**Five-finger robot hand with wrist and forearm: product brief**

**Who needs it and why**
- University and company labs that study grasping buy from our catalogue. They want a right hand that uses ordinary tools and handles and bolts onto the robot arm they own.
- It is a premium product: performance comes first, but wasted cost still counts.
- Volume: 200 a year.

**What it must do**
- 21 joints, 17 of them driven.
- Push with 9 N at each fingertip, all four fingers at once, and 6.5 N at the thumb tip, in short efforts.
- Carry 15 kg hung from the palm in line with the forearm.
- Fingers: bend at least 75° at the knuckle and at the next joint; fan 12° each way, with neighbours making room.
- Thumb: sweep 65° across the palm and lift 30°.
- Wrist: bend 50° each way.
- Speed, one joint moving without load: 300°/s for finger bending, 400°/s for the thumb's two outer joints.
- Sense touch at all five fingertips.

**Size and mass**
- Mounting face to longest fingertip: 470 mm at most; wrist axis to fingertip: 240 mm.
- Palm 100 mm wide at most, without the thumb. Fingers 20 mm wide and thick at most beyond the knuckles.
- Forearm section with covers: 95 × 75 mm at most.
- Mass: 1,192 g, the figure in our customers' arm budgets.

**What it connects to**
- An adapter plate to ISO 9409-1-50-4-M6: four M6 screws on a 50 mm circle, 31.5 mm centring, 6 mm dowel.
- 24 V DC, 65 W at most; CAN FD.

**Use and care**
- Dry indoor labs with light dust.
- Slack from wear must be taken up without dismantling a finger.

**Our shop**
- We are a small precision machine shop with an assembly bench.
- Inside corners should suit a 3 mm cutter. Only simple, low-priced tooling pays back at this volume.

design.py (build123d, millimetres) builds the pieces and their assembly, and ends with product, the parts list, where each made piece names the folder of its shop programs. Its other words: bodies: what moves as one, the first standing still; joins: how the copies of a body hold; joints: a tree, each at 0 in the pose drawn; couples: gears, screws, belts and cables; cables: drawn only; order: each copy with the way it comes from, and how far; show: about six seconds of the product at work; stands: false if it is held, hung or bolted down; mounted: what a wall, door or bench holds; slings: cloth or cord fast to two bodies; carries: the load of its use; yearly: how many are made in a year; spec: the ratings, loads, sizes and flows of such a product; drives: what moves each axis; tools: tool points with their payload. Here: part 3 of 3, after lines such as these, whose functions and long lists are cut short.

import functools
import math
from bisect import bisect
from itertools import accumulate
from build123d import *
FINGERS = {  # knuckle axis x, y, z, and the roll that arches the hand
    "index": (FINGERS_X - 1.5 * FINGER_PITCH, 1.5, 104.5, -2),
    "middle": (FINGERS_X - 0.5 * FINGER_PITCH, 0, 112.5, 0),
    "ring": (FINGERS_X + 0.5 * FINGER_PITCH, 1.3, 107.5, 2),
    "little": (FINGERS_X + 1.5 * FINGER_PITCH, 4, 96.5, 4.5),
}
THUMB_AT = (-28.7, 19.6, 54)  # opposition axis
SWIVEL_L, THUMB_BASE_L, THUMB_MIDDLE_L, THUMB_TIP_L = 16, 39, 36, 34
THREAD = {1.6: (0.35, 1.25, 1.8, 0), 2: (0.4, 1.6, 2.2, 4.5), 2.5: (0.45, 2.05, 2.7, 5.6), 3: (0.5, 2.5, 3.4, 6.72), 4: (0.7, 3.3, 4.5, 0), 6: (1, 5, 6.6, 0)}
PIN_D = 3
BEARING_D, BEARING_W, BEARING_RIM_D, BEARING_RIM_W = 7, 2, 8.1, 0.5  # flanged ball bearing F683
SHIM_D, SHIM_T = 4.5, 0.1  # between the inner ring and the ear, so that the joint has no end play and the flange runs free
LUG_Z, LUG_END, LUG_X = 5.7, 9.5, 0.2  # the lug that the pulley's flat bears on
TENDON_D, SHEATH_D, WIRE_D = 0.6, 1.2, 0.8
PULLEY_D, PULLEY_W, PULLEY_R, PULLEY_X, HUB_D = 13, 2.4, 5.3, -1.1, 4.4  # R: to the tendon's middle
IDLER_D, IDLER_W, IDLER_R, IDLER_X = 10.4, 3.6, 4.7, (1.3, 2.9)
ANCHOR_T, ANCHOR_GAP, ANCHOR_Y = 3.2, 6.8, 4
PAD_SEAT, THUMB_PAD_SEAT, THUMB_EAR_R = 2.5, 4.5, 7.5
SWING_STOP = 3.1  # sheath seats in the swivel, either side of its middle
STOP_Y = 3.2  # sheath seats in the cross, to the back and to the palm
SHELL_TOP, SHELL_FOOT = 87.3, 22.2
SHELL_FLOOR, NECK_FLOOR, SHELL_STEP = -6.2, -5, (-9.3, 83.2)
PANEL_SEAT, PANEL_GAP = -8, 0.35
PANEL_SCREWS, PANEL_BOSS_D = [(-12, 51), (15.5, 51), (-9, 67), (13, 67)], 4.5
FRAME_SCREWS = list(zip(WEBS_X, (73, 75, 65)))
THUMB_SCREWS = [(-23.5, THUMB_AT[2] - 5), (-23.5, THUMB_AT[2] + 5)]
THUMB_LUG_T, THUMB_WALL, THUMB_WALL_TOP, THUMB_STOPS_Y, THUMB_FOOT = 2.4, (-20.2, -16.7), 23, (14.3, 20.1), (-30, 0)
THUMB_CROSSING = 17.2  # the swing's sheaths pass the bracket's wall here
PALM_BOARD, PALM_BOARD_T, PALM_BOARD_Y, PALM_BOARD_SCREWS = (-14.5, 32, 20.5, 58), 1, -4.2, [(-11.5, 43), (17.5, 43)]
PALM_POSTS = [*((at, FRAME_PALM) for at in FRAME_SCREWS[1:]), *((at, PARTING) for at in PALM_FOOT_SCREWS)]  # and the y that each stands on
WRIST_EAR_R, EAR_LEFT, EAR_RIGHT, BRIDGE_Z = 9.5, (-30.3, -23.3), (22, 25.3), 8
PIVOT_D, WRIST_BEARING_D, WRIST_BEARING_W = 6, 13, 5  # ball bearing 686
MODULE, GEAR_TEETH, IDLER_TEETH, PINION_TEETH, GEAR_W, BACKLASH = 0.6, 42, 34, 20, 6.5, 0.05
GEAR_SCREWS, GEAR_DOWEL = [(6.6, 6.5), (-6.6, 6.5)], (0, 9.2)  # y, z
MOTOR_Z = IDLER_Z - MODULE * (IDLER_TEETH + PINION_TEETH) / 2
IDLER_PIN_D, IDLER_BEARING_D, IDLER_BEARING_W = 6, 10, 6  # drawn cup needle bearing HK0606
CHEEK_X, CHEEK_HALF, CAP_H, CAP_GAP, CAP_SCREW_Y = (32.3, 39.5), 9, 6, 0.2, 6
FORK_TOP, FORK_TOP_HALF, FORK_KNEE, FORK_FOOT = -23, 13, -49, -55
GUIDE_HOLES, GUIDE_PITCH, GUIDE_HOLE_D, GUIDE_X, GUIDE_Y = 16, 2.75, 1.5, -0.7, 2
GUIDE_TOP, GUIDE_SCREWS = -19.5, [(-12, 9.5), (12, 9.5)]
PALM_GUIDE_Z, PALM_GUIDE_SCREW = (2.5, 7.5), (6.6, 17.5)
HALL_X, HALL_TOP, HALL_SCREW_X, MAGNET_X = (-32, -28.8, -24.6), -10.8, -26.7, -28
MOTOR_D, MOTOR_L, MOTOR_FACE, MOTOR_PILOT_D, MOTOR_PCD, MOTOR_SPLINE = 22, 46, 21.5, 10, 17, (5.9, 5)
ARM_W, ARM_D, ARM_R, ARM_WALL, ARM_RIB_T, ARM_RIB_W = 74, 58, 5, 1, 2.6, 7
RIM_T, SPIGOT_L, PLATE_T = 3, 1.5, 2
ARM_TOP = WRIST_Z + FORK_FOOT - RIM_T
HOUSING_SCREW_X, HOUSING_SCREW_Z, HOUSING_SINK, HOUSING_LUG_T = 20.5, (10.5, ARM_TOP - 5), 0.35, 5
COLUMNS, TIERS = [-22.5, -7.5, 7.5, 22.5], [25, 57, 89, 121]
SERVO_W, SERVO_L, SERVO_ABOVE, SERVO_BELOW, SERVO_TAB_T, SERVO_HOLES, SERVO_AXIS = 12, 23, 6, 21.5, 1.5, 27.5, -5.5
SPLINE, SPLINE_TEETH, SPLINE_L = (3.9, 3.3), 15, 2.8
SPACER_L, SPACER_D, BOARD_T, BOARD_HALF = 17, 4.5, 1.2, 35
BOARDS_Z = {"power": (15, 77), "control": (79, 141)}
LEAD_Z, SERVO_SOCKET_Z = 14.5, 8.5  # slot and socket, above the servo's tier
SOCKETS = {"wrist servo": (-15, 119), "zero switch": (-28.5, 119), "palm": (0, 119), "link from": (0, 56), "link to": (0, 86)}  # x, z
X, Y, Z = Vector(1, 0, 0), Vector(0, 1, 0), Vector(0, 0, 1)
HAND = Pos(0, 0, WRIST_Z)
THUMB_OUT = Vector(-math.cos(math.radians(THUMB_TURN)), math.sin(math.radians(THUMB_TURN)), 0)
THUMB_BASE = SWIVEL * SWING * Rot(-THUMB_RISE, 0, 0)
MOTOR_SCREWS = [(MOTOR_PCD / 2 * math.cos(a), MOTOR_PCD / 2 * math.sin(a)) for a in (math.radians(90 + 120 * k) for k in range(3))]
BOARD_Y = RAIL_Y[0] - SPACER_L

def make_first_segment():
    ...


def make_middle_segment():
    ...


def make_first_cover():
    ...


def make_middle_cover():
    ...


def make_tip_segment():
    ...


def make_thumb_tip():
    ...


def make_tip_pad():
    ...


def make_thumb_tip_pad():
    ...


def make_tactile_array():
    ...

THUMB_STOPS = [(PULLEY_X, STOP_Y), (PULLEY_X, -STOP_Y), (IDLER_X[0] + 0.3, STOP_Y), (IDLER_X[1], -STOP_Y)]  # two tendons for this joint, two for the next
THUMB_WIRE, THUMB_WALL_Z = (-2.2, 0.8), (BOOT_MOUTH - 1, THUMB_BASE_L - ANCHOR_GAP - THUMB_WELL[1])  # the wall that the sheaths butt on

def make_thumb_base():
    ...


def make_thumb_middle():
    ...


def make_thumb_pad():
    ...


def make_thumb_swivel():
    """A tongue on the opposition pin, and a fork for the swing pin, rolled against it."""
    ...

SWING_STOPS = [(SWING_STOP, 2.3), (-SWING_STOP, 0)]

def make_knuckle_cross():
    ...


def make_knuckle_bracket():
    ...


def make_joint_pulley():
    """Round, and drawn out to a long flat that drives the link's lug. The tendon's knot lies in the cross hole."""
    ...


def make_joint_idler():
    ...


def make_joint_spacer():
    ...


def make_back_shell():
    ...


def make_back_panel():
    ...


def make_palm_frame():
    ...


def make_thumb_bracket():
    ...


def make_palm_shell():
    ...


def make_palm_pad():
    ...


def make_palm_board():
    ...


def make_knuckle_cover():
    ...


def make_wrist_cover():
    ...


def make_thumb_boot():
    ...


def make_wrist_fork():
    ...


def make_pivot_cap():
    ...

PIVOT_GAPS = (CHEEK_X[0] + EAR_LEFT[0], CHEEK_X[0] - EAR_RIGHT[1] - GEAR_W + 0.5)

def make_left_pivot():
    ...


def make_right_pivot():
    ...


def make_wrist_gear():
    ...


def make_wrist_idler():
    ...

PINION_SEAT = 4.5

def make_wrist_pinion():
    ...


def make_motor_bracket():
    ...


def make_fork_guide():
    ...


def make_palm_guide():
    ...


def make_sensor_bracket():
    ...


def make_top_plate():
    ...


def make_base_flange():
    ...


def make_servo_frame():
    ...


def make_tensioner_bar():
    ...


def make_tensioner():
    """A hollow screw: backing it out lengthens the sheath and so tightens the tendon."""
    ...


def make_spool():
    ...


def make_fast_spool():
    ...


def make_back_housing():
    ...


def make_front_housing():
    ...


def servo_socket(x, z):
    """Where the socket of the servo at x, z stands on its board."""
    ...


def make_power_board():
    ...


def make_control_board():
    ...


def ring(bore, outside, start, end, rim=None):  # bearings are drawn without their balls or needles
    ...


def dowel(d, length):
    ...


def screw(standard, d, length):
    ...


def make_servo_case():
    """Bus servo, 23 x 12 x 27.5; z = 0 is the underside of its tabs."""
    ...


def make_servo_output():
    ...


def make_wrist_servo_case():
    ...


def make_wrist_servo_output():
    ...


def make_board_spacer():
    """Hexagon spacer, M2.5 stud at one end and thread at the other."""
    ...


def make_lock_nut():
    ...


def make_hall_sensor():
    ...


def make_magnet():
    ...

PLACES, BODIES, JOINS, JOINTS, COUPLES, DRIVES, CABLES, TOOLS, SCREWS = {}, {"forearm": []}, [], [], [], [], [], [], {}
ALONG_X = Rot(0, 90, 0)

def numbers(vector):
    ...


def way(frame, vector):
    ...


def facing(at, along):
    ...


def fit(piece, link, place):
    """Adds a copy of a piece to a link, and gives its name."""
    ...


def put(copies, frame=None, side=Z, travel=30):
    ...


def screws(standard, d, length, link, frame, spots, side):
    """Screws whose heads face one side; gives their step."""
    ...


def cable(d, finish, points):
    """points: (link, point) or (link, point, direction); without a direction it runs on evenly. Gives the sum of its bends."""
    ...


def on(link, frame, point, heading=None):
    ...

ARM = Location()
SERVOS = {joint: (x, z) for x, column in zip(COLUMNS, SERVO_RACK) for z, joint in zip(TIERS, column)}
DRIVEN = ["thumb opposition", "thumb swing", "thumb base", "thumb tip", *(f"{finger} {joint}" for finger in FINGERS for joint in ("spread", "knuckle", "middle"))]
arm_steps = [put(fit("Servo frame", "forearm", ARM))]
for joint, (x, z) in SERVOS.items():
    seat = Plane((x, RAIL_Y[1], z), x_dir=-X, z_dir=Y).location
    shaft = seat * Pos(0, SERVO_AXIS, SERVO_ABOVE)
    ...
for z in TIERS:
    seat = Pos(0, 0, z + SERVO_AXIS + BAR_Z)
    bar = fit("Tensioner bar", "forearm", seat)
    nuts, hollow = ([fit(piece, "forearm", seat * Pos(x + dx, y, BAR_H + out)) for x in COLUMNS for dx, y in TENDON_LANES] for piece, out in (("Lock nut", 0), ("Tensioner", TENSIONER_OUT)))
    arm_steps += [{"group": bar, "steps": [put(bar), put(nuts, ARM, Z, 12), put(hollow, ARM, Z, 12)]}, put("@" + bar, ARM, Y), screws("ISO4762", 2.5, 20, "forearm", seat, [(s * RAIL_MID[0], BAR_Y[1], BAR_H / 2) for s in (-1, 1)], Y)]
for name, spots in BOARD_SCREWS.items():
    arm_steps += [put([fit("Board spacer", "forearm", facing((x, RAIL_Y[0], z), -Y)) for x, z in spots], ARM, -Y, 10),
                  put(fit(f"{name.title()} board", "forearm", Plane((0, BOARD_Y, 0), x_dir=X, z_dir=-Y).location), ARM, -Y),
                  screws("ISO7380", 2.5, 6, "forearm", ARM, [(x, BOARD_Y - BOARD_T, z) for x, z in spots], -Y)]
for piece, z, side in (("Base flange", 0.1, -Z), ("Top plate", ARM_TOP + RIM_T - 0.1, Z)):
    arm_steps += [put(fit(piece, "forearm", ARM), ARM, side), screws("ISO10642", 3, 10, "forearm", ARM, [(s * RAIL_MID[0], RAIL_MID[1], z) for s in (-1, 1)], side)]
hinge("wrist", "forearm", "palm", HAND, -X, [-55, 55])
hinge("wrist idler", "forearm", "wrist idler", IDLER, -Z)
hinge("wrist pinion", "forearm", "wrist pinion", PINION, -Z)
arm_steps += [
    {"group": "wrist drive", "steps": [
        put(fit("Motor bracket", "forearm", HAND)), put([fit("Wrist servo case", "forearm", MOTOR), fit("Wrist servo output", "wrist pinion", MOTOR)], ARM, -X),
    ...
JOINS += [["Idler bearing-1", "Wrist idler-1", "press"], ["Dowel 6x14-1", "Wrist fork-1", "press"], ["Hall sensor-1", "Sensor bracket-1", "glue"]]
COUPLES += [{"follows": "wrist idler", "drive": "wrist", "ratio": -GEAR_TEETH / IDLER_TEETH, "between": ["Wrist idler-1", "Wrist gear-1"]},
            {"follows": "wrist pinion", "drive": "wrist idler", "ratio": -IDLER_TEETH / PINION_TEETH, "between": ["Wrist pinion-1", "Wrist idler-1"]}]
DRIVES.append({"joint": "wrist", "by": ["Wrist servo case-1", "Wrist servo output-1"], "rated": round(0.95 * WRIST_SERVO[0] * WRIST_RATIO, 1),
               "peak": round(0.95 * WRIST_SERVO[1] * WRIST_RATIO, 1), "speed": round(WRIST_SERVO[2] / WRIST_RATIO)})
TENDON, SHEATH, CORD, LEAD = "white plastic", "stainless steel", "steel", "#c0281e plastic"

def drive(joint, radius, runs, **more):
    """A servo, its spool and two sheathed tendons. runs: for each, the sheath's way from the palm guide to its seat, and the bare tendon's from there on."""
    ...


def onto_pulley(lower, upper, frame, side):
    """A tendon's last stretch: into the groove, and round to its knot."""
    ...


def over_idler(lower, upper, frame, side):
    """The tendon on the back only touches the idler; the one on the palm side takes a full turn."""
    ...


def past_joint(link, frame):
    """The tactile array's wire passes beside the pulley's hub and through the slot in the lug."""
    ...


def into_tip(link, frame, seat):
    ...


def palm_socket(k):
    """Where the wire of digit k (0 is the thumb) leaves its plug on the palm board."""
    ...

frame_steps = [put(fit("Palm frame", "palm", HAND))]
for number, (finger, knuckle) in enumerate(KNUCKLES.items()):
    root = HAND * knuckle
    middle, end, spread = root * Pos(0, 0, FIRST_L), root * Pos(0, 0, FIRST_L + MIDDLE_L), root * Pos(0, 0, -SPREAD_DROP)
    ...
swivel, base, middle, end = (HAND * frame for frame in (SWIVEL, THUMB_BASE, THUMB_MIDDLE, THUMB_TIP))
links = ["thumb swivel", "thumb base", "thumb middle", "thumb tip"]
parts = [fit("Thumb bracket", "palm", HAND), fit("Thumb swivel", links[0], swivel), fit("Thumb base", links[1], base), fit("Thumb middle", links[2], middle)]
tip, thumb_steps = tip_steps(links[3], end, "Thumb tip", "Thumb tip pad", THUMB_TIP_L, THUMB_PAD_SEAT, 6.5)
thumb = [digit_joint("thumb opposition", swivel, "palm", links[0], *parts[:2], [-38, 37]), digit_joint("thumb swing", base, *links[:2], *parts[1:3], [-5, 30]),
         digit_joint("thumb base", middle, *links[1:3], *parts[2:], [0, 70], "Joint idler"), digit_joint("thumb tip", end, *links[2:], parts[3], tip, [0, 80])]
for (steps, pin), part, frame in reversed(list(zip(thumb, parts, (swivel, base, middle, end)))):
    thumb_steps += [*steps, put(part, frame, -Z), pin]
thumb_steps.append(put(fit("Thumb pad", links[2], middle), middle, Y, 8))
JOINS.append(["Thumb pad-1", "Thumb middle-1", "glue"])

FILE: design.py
def to_thumb_wall(y, z):
    return [on("palm", HAND, (-9.5, 0.5 * y, 41)), on("palm", HAND, (THUMB_WALL[1] + 0.5, y, THUMB_AT[2] + z), -X)]


def over_the_swivel(x, y):
    return [on("palm", HAND, (-11.5 + 0.4 * x, 5 + 0.4 * y, 45)), on("palm", HAND, (-14 + 0.4 * x, 12 + 0.4 * y, 64.5)), on("palm", HAND, (-26 + 0.4 * x, 21, 69.5 + 0.4 * y)),
            on(links[1], base, (x, 8.5 + 0.3 * y, 10)), on(links[1], base, (x, y, THUMB_WALL_Z[0]), Z)]


drive("thumb opposition", PULLEY_R, [(to_thumb_wall(y, PULLEY_X), [on("palm", HAND, (THUMB_WALL[0], y, THUMB_AT[2] + PULLEY_X), -X),
      on(links[0], HAND, (THUMB_AT[0], THUMB_AT[1] + s * PULLEY_R, THUMB_AT[2] + PULLEY_X), -X)]) for y, s in zip(THUMB_STOPS_Y[::-1], (1, -1))])
drive("thumb swing", PULLEY_R, [([*to_thumb_wall(THUMB_CROSSING, s * SWING_STOP), on("palm", HAND, (THUMB_WALL[0], THUMB_CROSSING, THUMB_AT[2] + s * SWING_STOP), -X),
      on(links[0], swivel, (s * SWING_STOP, 3.2, 0)), on(links[0], swivel, (*stop, LUG_Z + 0.5), Z)],
      [on(links[0], swivel, (*stop, SWIVEL_L - ANCHOR_GAP), Z), *onto_pulley(*links[:2], base, s)]) for s, stop in zip((1, -1), SWING_STOPS)])
drive("thumb base", PULLEY_R, [(over_the_swivel(x, y), [on(links[1], base, (x, y, THUMB_WALL_Z[1]), Z), *onto_pulley(*links[1:3], middle, y / STOP_Y)]) for x, y in THUMB_STOPS[:2]])
drive("thumb tip", PULLEY_R, [(over_the_swivel(x, y), [on(links[1], base, (x, y, THUMB_WALL_Z[1]), Z), *over_idler(*links[1:3], middle, y / STOP_Y),
      on(links[2], middle, (1, y / STOP_Y * IDLER_R, LUG_END + 2)), *onto_pulley(*links[2:], end, y / STOP_Y)]) for x, y in THUMB_STOPS[2:]], **{"with": "thumb base"})
cable(WIRE_D, LEAD, [on("palm", HAND, palm_socket(0), Z), *over_the_swivel(*THUMB_WIRE)[1:], on(links[1], middle, (*THUMB_WIRE, -ANCHOR_GAP), Z), *past_joint(links[2], middle), *into_tip(links[3], end, THUMB_PAD_SEAT)])

# ---- palm
GEAR = HAND * Pos(EAR_RIGHT[1], 0, 0) * ALONG_X
hand_steps = [
    put(fit("Back shell", "palm", HAND)), put(fit("Wrist magnet", "palm", HAND * Pos(MAGNET_X, 0, 0.3 - WRIST_EAR_R)), ARM, -Z, 5),
    put(fit("Dowel 3x8", "palm", HAND * facing((EAR_RIGHT[0] + 0.2, *GEAR_DOWEL), X)), ARM, X, 10), put(fit("Wrist gear", "palm", GEAR), ARM, X),
    screws("ISO4762", 2, 6, "palm", HAND, [(EAR_RIGHT[1] + GEAR_W - 3.5, y, z) for y, z in GEAR_SCREWS], X),
    put(fit("Palm guide", "palm", HAND), ARM, Y), screws("ISO10642", 2, 12, "palm", HAND, [(EAR_LEFT[0], *PALM_GUIDE_SCREW)], -X), screws("ISO10642", 2, 8, "palm", HAND, [(EAR_RIGHT[1], *PALM_GUIDE_SCREW)], X),
    {"group": "fingers", "steps": frame_steps}, put("@fingers", ARM, Y, 40), {"group": "thumb", "steps": thumb_steps}, put("@thumb", ARM, Y, 40),
    screws("ISO7380", 2.5, 6, "palm", HAND, [(x, PANEL_SEAT, z) for x, z in FRAME_SCREWS + THUMB_SCREWS], -Y),
    put(fit("Back panel", "palm", HAND), ARM, -Y, 15), screws("ISO7045", 2, 5, "palm", HAND, [(x, SHELL_FLOOR, z) for x, z in PANEL_SCREWS], Y),
    put(fit("Palm board", "palm", HAND * Plane((0, PALM_BOARD_Y, 0), x_dir=-X, z_dir=Y).location), ARM, Y),
    screws("ISO7045", 2, 4, "palm", HAND, [(x, PALM_BOARD_Y + PALM_BOARD_T, z) for x, z in PALM_BOARD_SCREWS], Y)]
JOINS += [["Wrist magnet-1", "Back shell-1", "glue"], ["Dowel 3x8-1", "Back shell-1", "press"]]
cap_steps = []
for s, piece, gap, holder in zip((-1, 1), ("Left pivot", "Right pivot"), PIVOT_GAPS, ("Back shell-1", "Wrist gear-1")):
    cheek = HAND * facing((s * CHEEK_X[0], 0, 0), X * s)
    pivot, seat = fit(piece, "forearm", cheek), cheek * Pos(0, 0, -gap - WRIST_BEARING_W)
    outer, inner = fit("Wrist bearing outer", "palm", seat), fit("Wrist bearing inner", "forearm", seat)
    cap = fit("Pivot cap", "forearm", HAND * Pos(s * sum(CHEEK_X) / 2, 0, 0) * Rot(0, 0, 90 - 90 * s))
    JOINS += [[outer, holder, "press"], [inner, pivot, "press"]]
    hand_steps += [put([outer, inner], ARM, X * s, 10), put(pivot, ARM, X * s, 10)]
    cap_steps += [{"put": [cap], "path": [[0, 0, 4], [s * 20, 0, 0]]}, screws("ISO4762", 2.5, 8, "forearm", HAND, [(s * sum(CHEEK_X) / 2, y, CAP_H - 2.5) for y in (-CAP_SCREW_Y, CAP_SCREW_Y)], Z)]

cover_steps = [
    {"put": [fit("Palm shell", "palm", HAND)], "path": [[0, 7, 0], numbers(THUMB_OUT * 18), numbers(Vector(way(THUMB_BASE, Z)) * 120)]},
    screws("ISO4762", 2.5, 8, "palm", HAND, [(x, foot + 2.5, z) for (x, z), foot in PALM_POSTS], Y), put(fit("Palm pad", "palm", HAND), ARM, Y, 10),
    put(fit("Thumb boot", "palm", HAND), THUMB_BASE, Z, 110), put(fit("Knuckle cover", "palm", HAND), ARM, Z, 135), put(fit("Wrist cover", "forearm", HAND), ARM, -Z, 240)]
for piece, s in (("Back housing", -1), ("Front housing", 1)):
    cover_steps += [put(fit(piece, "forearm", Rot(0, 0, 90 + 90 * s)), ARM, Y * s, 35),
                    screws("ISO10642", 3, 8, "forearm", ARM, [(side * HOUSING_SCREW_X, s * (ARM_D / 2 - HOUSING_SINK), z) for side in (-1, 1) for z in HOUSING_SCREW_Z], Y * s)]
JOINS += [["Palm pad-1", "Palm shell-1", "glue"], ["Thumb boot-1", "Palm shell-1", "glue"], ["Knuckle cover-1", "Back shell-1", "glue"]]
JOINS.append(["Wrist cover-1", "Wrist fork-1", "press"])  # its lip is stretched over the fork's foot and pulls off by hand

# ---- leads
BOARD_FACE = BOARD_Y - BOARD_T - 2
LEAD_BOW = 8  # the palm lead lies in a bow behind the wrist servo, which pays out as the wrist bends
for x, z in SERVOS.values():
    sx, sz = servo_socket(x, z)
    cable(0.9, LEAD, [on("forearm", ARM, (x, -12, z + SERVO_L / 2), Z), on("forearm", ARM, ((x + sx) / 2, BOARD_Y + 1, z + LEAD_Z + 1.6), -Y), on("forearm", ARM, (sx, BOARD_FACE, sz + 4), -Z),
                      on("forearm", ARM, (sx, BOARD_FACE, sz + 3), -Z)])


def to_socket(name, x):
    """From the top plate's opening, over the control board's edge, to a socket."""
    sx, sz = SOCKETS[name]
    return [on("forearm", ARM, (x, BOARD_Y, ARM_TOP + RIM_T), -Z), on("forearm", ARM, (x, BOARD_Y - 1, ARM_TOP - 3)), on("forearm", ARM, (x, BOARD_FACE - 1.5, BOARDS_Z["control"][1]), -Z),
            on("forearm", ARM, (sx - 0.25 * (sx - x), BOARD_FACE - 3, TIERS[-1] + 9)), on("forearm", ARM, (sx, BOARD_FACE, sz + 2), -Z)]


cable(1.6, LEAD, [on("forearm", HAND, (MOTOR_FACE - MOTOR_L, -3, MOTOR_Z), -X), on("forearm", HAND, (-31, -8, MOTOR_Z - 7)), *to_socket("wrist servo", -26.5)])
cable(1, LEAD, [on("forearm", HAND, (HALL_X[0] + 1.6, 2, HALL_TOP - 0.75), Y), on("forearm", HAND, (HALL_SCREW_X - 2.5, 7, FORK_TOP + 4), -Z), on("forearm", HAND, (HALL_SCREW_X - 2.5, 7, FORK_TOP - 4), -Z),
                on("forearm", HAND, (-32, -6, MOTOR_Z - 3)), *to_socket("zero switch", -28.5)])
cable(1.4, LEAD, [on("palm", HAND, (GUIDE_X, PALM_BOARD_Y + PALM_BOARD_T + 1, PALM_BOARD[1] + 1), -Z), *(on("palm", HAND, (GUIDE_X, NECK_FLOOR + 0.8, z), -Z) for z in (SHELL_FOOT, PALM_GUIDE_Z[0])),
                  *(on("forearm", HAND, (GUIDE_X, -5.3, z), -Z) for z in (GUIDE_TOP, FORK_TOP - 0.5)), on("forearm", HAND, (GUIDE_X, -MOTOR_D / 2 + 2.3, MOTOR_Z + 9.3)),
                  on("forearm", HAND, (GUIDE_X + LEAD_BOW, -MOTOR_D / 2 - 3, MOTOR_Z - 2)), *to_socket("palm", 0)])
(x, low), (_, high) = SOCKETS["link from"], SOCKETS["link to"]
cable(2.5, LEAD, [on("forearm", ARM, (x, BOARD_FACE - lift, z), Z) for lift, z in ((0, low + 2), (1, (low + high) / 2), (0, high - 2))])


if __name__ == "__main__":
    servo_frame = make_servo_frame()
    servo_case = make_servo_case()
    servo_output = make_servo_output()
    fast_spool = make_fast_spool()
    pan_screw_m2x5 = screw("ISO7045", 2, 5)
    pan_screw_m2x8 = screw("ISO7045", 2, 8)
    spool = make_spool()
    tensioner_bar = make_tensioner_bar()
    lock_nut = make_lock_nut()
    tensioner = make_tensioner()
    cap_screw_m2_5x20 = screw("ISO4762", 2.5, 20)
    board_spacer = make_board_spacer()
    power_board = make_power_board()
    button_screw_m2_5x6 = screw("ISO7380", 2.5, 6)
    control_board = make_control_board()
    base_flange = make_base_flange()
    countersunk_screw_m3x10 = screw("ISO10642", 3, 10)
    top_plate = make_top_plate()
    motor_bracket = make_motor_bracket()
    wrist_servo_case = make_wrist_servo_case()
    wrist_servo_output = make_wrist_servo_output()
    countersunk_screw_m2x8 = screw("ISO10642", 2, 8)
    wrist_pinion = make_wrist_pinion()
    washer = ring(3.2, 7, 0, 0.5)
    button_screw_m3x6 = screw("ISO7380", 3, 6)
    cap_screw_m3x8 = screw("ISO4762", 3, 8)
    wrist_fork = make_wrist_fork()
    cap_screw_m4x12 = screw("ISO4762", 4, 12)
    wrist_idler = make_wrist_idler()
    idler_bearing = ring(IDLER_PIN_D + 0.02, IDLER_BEARING_D, 0, IDLER_BEARING_W)
    dowel_6x14 = dowel(6, 14)
    fork_guide = make_fork_guide()
    countersunk_screw_m2x4 = screw("ISO10642", 2, 4)
    sensor_bracket = make_sensor_bracket()
    cap_screw_m2x6 = screw("ISO4762", 2, 6)
    hall_sensor = make_hall_sensor()
    palm_frame = make_palm_frame()
    knuckle_bracket = make_knuckle_bracket()
    knuckle_cross = make_knuckle_cross()
    first_segment = make_first_segment()
    middle_segment = make_middle_segment()
    tip_segment = make_tip_segment()
    tactile_array = make_tactile_array()
    tip_pad = make_tip_pad()
    dowel_3x16 = dowel(3, 16)
    joint_pulley = make_joint_pulley()
    digit_bearing_outer = ring(5.1, BEARING_D, 0, BEARING_W, (BEARING_RIM_D, BEARING_RIM_W))
    digit_bearing_inner = ring(PIN_D, 5, 0, BEARING_W)
    bearing_shim = ring(PIN_D + 0.05, SHIM_D, 0, SHIM_T)
    joint_idler = make_joint_idler()
    dowel_3x15 = dowel(3, 15)
    joint_spacer = make_joint_spacer()
    dowel_3x5 = dowel(3, 5)
    first_cover = make_first_cover()
    pan_screw_m1_6x5 = screw("ISO7045", 1.6, 5)
    middle_cover = make_middle_cover()
    thumb_bracket = make_thumb_bracket()
    thumb_swivel = make_thumb_swivel()
    thumb_base = make_thumb_base()
    thumb_middle = make_thumb_middle()
    thumb_tip = make_thumb_tip()
    thumb_tip_pad = make_thumb_tip_pad()
    thumb_pad = make_thumb_pad()
    back_shell = make_back_shell()
    wrist_magnet = make_magnet()
    dowel_3x8 = dowel(3, 8)
    wrist_gear = make_wrist_gear()
    palm_guide = make_palm_guide()
    countersunk_screw_m2x12 = screw("ISO10642", 2, 12)
    back_panel = make_back_panel()
    palm_board = make_palm_board()
    pan_screw_m2x4 = screw("ISO7045", 2, 4)
    left_pivot = make_left_pivot()
    wrist_bearing_outer = ring(8.3, WRIST_BEARING_D, 0, WRIST_BEARING_W)
    wrist_bearing_inner = ring(PIVOT_D, 8.2, 0, WRIST_BEARING_W)
    pivot_cap = make_pivot_cap()
    cap_screw_m2_5x8 = screw("ISO4762", 2.5, 8)
    right_pivot = make_right_pivot()

    palm_shell = make_palm_shell()
    palm_pad = make_palm_pad()
    thumb_boot = make_thumb_boot()
    knuckle_cover = make_knuckle_cover()
    wrist_cover = make_wrist_cover()
    back_housing = make_back_housing()
    countersunk_screw_m3x8 = screw("ISO10642", 3, 8)
    front_housing = make_front_housing()
    assembly = Compound(children=[
        PLACES["Servo frame"][0] * servo_frame,  # Servo frame-1
        *[place * servo_case for place in PLACES["Servo case"]],  # Servo case
        *[place * servo_output for place in PLACES["Servo output"]],  # Servo output
        *[place * fast_spool for place in PLACES["Fast spool"]],  # Fast spool
        *[place * pan_screw_m2x5 for place in PLACES["Pan screw M2x5"]],  # Pan screw M2x5
        *[place * pan_screw_m2x8 for place in PLACES["Pan screw M2x8"]],  # Pan screw M2x8
        *[place * spool for place in PLACES["Spool"]],  # Spool
        *[place * tensioner_bar for place in PLACES["Tensioner bar"]],  # Tensioner bar
        *[place * lock_nut for place in PLACES["Lock nut"]],  # Lock nut
        *[place * tensioner for place in PLACES["Tensioner"]],  # Tensioner
        *[place * cap_screw_m2_5x20 for place in PLACES["Cap screw M2.5x20"]],  # Cap screw M2.5x20
        *[place * board_spacer for place in PLACES["Board spacer"]],  # Board spacer
        PLACES["Power board"][0] * power_board,  # Power board-1
        *[place * button_screw_m2_5x6 for place in PLACES["Button screw M2.5x6"]],  # Button screw M2.5x6
        PLACES["Control board"][0] * control_board,  # Control board-1
        PLACES["Base flange"][0] * base_flange,  # Base flange-1
        *[place * countersunk_screw_m3x10 for place in PLACES["Countersunk screw M3x10"]],  # Countersunk screw M3x10
        PLACES["Top plate"][0] * top_plate,  # Top plate-1
        PLACES["Motor bracket"][0] * motor_bracket,  # Motor bracket-1
        PLACES["Wrist servo case"][0] * wrist_servo_case,  # Wrist servo case-1
        PLACES["Wrist servo output"][0] * wrist_servo_output,  # Wrist servo output-1
        *[place * countersunk_screw_m2x8 for place in PLACES["Countersunk screw M2x8"]],  # Countersunk screw M2x8
        PLACES["Wrist pinion"][0] * wrist_pinion,  # Wrist pinion-1
        PLACES["Washer"][0] * washer,  # Washer-1
        PLACES["Button screw M3x6"][0] * button_screw_m3x6,  # Button screw M3x6-1
        *[place * cap_screw_m3x8 for place in PLACES["Cap screw M3x8"]],  # Cap screw M3x8
        PLACES["Wrist fork"][0] * wrist_fork,  # Wrist fork-1
        *[place * cap_screw_m4x12 for place in PLACES["Cap screw M4x12"]],  # Cap screw M4x12
        PLACES["Wrist idler"][0] * wrist_idler,  # Wrist idler-1
        PLACES["Idler bearing"][0] * idler_bearing,  # Idler bearing-1
        PLACES["Dowel 6x14"][0] * dowel_6x14,  # Dowel 6x14-1
        PLACES["Fork guide"][0] * fork_guide,  # Fork guide-1
        *[place * countersunk_screw_m2x4 for place in PLACES["Countersunk screw M2x4"]],  # Countersunk screw M2x4
        PLACES["Sensor bracket"][0] * sensor_bracket,  # Sensor bracket-1
        *[place * cap_screw_m2x6 for place in PLACES["Cap screw M2x6"]],  # Cap screw M2x6
        PLACES["Hall sensor"][0] * hall_sensor,  # Hall sensor-1
        PLACES["Palm frame"][0] * palm_frame,  # Palm frame-1
        *[place * knuckle_bracket for place in PLACES["Knuckle bracket"]],  # Knuckle bracket
        *[place * knuckle_cross for place in PLACES["Knuckle cross"]],  # Knuckle cross
        *[place * first_segment for place in PLACES["First segment"]],  # First segment
        *[place * middle_segment for place in PLACES["Middle segment"]],  # Middle segment
        *[place * tip_segment for place in PLACES["Tip segment"]],  # Tip segment
        *[place * tactile_array for place in PLACES["Tactile array"]],  # Tactile array
        *[place * tip_pad for place in PLACES["Tip pad"]],  # Tip pad
        *[place * dowel_3x16 for place in PLACES["Dowel 3x16"]],  # Dowel 3x16
        *[place * joint_pulley for place in PLACES["Joint pulley"]],  # Joint pulley
        *[place * digit_bearing_outer for place in PLACES["Digit bearing outer"]],  # Digit bearing outer
        *[place * digit_bearing_inner for place in PLACES["Digit bearing inner"]],  # Digit bearing inner
        *[place * bearing_shim for place in PLACES["Bearing shim"]],  # Bearing shim
        *[place * joint_idler for place in PLACES["Joint idler"]],  # Joint idler
        *[place * dowel_3x15 for place in PLACES["Dowel 3x15"]],  # Dowel 3x15
        *[place * joint_spacer for place in PLACES["Joint spacer"]],  # Joint spacer
        *[place * dowel_3x5 for place in PLACES["Dowel 3x5"]],  # Dowel 3x5
        *[place * first_cover for place in PLACES["First cover"]],  # First cover
        *[place * pan_screw_m1_6x5 for place in PLACES["Pan screw M1.6x5"]],  # Pan screw M1.6x5
        *[place * middle_cover for place in PLACES["Middle cover"]],  # Middle cover
        PLACES["Thumb bracket"][0] * thumb_bracket,  # Thumb bracket-1
        PLACES["Thumb swivel"][0] * thumb_swivel,  # Thumb swivel-1
        PLACES["Thumb base"][0] * thumb_base,  # Thumb base-1
        PLACES["Thumb middle"][0] * thumb_middle,  # Thumb middle-1
        PLACES["Thumb tip"][0] * thumb_tip,  # Thumb tip-1
        PLACES["Thumb tip pad"][0] * thumb_tip_pad,  # Thumb tip pad-1
        PLACES["Thumb pad"][0] * thumb_pad,  # Thumb pad-1
        PLACES["Back shell"][0] * back_shell,  # Back shell-1
        PLACES["Wrist magnet"][0] * wrist_magnet,  # Wrist magnet-1
        PLACES["Dowel 3x8"][0] * dowel_3x8,  # Dowel 3x8-1
        PLACES["Wrist gear"][0] * wrist_gear,  # Wrist gear-1
        PLACES["Palm guide"][0] * palm_guide,  # Palm guide-1
        PLACES["Countersunk screw M2x12"][0] * countersunk_screw_m2x12,  # Countersunk screw M2x12-1
        PLACES["Back panel"][0] * back_panel,  # Back panel-1
        PLACES["Palm board"][0] * palm_board,  # Palm board-1
        *[place * pan_screw_m2x4 for place in PLACES["Pan screw M2x4"]],  # Pan screw M2x4
        PLACES["Left pivot"][0] * left_pivot,  # Left pivot-1
        *[place * wrist_bearing_outer for place in PLACES["Wrist bearing outer"]],  # Wrist bearing outer
        *[place * wrist_bearing_inner for place in PLACES["Wrist bearing inner"]],  # Wrist bearing inner
        *[place * pivot_cap for place in PLACES["Pivot cap"]],  # Pivot cap
        *[place * cap_screw_m2_5x8 for place in PLACES["Cap screw M2.5x8"]],  # Cap screw M2.5x8
        PLACES["Right pivot"][0] * right_pivot,  # Right pivot-1
        PLACES["Palm shell"][0] * palm_shell,  # Palm shell-1
        PLACES["Palm pad"][0] * palm_pad,  # Palm pad-1
        PLACES["Thumb boot"][0] * thumb_boot,  # Thumb boot-1
        PLACES["Knuckle cover"][0] * knuckle_cover,  # Knuckle cover-1
        PLACES["Wrist cover"][0] * wrist_cover,  # Wrist cover-1
        PLACES["Back housing"][0] * back_housing,  # Back housing-1
        *[place * countersunk_screw_m3x8 for place in PLACES["Countersunk screw M3x8"]],  # Countersunk screw M3x8
        PLACES["Front housing"][0] * front_housing,  # Front housing-1
    ])

ALUMINIUM, STRONG, SILVER, DARK = "aluminium 6061-T6", "aluminium 7075-T6", "aluminium", "#3c3c3c"
MADE = {
    (ALUMINIUM, SILVER): ["First segment", "Middle segment", "Tip segment", "Thumb base", "Thumb middle", "Thumb tip", "Thumb bracket", "Back shell", "Back panel", "Palm frame", "Wrist fork",
                          "Motor bracket", "Sensor bracket", "Top plate", "Base flange", "Servo frame", "Spool", "Fast spool", "Joint pulley"],
    (STRONG, SILVER): ["Knuckle cross", "Knuckle bracket", "Thumb swivel", "Tensioner bar", "Tensioner", "Pivot cap"],
    ("aluminium 6063-T6", SILVER): ["Back housing", "Front housing"],
    ("case-hardening steel 16MnCr5", "steel"): ["Wrist gear", "Wrist idler", "Wrist pinion"],
    ("stainless steel 303", "stainless steel"): ["Left pivot", "Right pivot"],
    ("acetal (POM)", "white plastic"): ["Joint idler", "Joint spacer", "Fork guide"],
    ("acetal (POM)", "black plastic"): ["Palm guide"],
    ("PA12", DARK + " plastic"): ["First cover", "Middle cover", "Palm shell"],
    ("silicone", DARK + " rubber"): ["Tip pad", "Thumb tip pad", "Knuckle cover", "Wrist cover"],
    ("rubber EPDM", DARK + " rubber"): ["Palm pad"],
    ("silicone", "black rubber"): ["Thumb pad"],
    ("rubber EPDM", "black rubber"): ["Thumb boot"],
    ("FR4", "green"): ["Power board", "Control board", "Palm board"],
}
SERVO_NAME, WRIST_SERVO_NAME = "bus servo 23 x 12 x 27.5, coreless, steel gears, magnetic encoder, 12 V 1 A, 0.7 N m", "planetary servo actuator 22 x 46, encoder and driver inside, 12 V 2 A, 3.8 N m"
thread = lambda d, start, end, male=False: {"male": male, "d": d, "pitch": THREAD[d][0], "from": start, "to": end}
SPLINE_END, MOTOR_END = 0.3 + SPLINE_L, EAR_RIGHT[1] - MOTOR_FACE + PINION_SEAT - 0.1
OPEN = {joint: 0 for joint in ["wrist", *DRIVEN]}
fingers_to = lambda knuckle, middle: {f"{finger} {joint}": angle for finger in FINGERS for joint, angle in (("knuckle", knuckle), ("middle", middle))}

product = {
    "name": "Tendon-driven five-finger robot hand",
    "yearly": 200,
    "pieces": {
        **{name: {"folder": name.lower().replace(" ", "_"), "material": material, "finish": finish} for (material, finish), names in MADE.items() for name in names},
        **{name: {"bought": f"{standard} M{d}x{length}"} for name, (standard, d, length) in SCREWS.items()},
        # The pins that carry bearings are h6; the wrist gear's locating dowel is m6
        **{name: {"bought": f"hardened and ground dowel pin ISO 8734 {name[6:]} {'m6' if name == 'Dowel 3x8' else 'h6'}", "material": "bearing steel 100Cr6", "finish": "steel"} for name in PLACES if name.startswith("Dowel")},
        **{f"Digit bearing {ring}": {"bought": "flanged ball bearing F683 3x7x2", "material": "bearing steel 100Cr6", "finish": "steel", "grams": grams} for ring, grams in (("outer", 0.25), ("inner", 0.12))},
        "Bearing shim": {"bought": "precision shim washer 3x4.5x0.1", "material": "stainless steel 304", "finish": "stainless steel", "grams": 0.007},
        **{f"Wrist bearing {ring}": {"bought": "BEARING 686"} for ring in ("outer", "inner")},
        "Idler bearing": {"bought": "drawn cup needle bearing HK0606 6x10x6", "material": "bearing steel 100Cr6", "finish": "steel", "grams": 1.5},
        "Lock nut": {"bought": "ISO4035 M2.5"},
        "Washer": {"bought": "ISO7089 M3"},
        "Wrist magnet": {"bought": "MAGNET 3x1"},
        "Hall sensor": {"bought": "Hall switch 3.3 V with lead", "finish": "black plastic", "grams": 0.1},
        "Tactile array": {"bought": "piezoresistive tactile array 8.6 x 6.9, 3.3 V, with lead", "finish": "#c8862a plastic", "grams": 0.1},
        "Board spacer": {"bought": "hexagon spacer M2.5x17, stud and thread", "material": ALUMINIUM, "finish": SILVER, "grams": 0.8,
                         "threads": [thread(2.5, [0, 0, 0], [0, 0, -5], True), thread(2.5, [0, 0, SPACER_L], [0, 0, SPACER_L - 7])]},
        "Servo case": {"bought": SERVO_NAME, "finish": "black plastic", "grams": 19},
        "Servo output": {"bought": SERVO_NAME, "finish": "steel", "grams": 1, "threads": [thread(2, [0, 0, SPLINE_END], [0, 0, SPLINE_END - 6])]},
        "Wrist servo case": {"bought": WRIST_SERVO_NAME, "finish": "blackened steel", "grams": 66, "threads": [thread(2, [-z, y, 0], [-z, y, -6]) for y, z in MOTOR_SCREWS]},
        "Wrist servo output": {"bought": WRIST_SERVO_NAME, "finish": "steel", "grams": 4, "threads": [thread(3, [0, 0, MOTOR_END], [0, 0, MOTOR_END - 8])]},
    },
    "bodies": BODIES,
    "joins": JOINS,  # every screw is also set with medium threadlocker, which isn't listed
    "joints": JOINTS,
    "couples": COUPLES,
    "drives": DRIVES,
    "tools": TOOLS,  # the payloads are the greatest fingertip forces, which the servos give near their stall, not all day
    "slings": [["Knuckle cover-1", "palm", "middle first"], ["Thumb boot-1", "palm", "thumb base"], ["Wrist cover-1", "forearm", "palm"]],
    # Supply: 24 V DC, 2.71 A at most, from the host, whose emergency stop removes it; inlet, fuse and CAN FD socket are on the power board.
    # 12 V rail A, 3 A, first converter: the eight servos of the two lower tiers, each by its own lead to a socket on the power board.
    # 12 V rail B, 3 A, second converter, through the link cable: the eight servos of the upper tiers and the wrist servo, each to a socket on the control board.
    # 3.3 V, 0.15 A, regulator on the control board: processor, CAN transceiver, the wrist's Hall switch by its lead, and the palm board by the palm lead.
    # A digit servo stalls at 1 A on a 1 A plug, the wrist's at 2 A on a 3 A plug; the processor shares out each rail's 3 A, and 4.8 A over both, of which a 39 N grip takes about 2.3 on B and 1.3 on A.
    # Each servo holds its own driver and encoder and hangs on the serial bus; there are no brakes. Five wires run from the palm board to the tactile arrays.
    "cables": CABLES,
    "order": [*arm_steps, {"group": "hand", "steps": hand_steps}, put("@hand", ARM, Z, 30), *cap_steps, *cover_steps],
    "show": [
        {"move": {f"{finger} spread": angle for finger, angle in zip(FINGERS, (-12, -4, 4, 12))} | {"thumb opposition": -35}, "seconds": 0.8},
        {"move": OPEN, "seconds": 0.6},
        {"move": {"index knuckle": 48, "index middle": 36, "thumb opposition": 22, "thumb swing": 12, "thumb base": 14, "thumb tip": 16}, "seconds": 1},
        {"move": OPEN | {"thumb opposition": -25}, "seconds": 0.6},
        {"move": fingers_to(75, 75), "seconds": 0.9},
        {"move": {"wrist": 30, "thumb swing": 20, "thumb base": 35, "thumb tip": 45}, "seconds": 0.8},
        {"move": {"wrist": -30}, "seconds": 0.9},
        {"move": OPEN, "seconds": 0.9},
    ],
    "carries": [{"on": ["Palm frame-1"], "newtons": 147, "way": [0, 0, 1]}],  # 15 kg in line with the forearm
    "mounted": ["Base flange-1"],
    "stands": False,
    "spec": {"grams": 1192, "volts": 24, "watts": 65, "mates": [["Base flange-1", "PCD 50"]]},
}
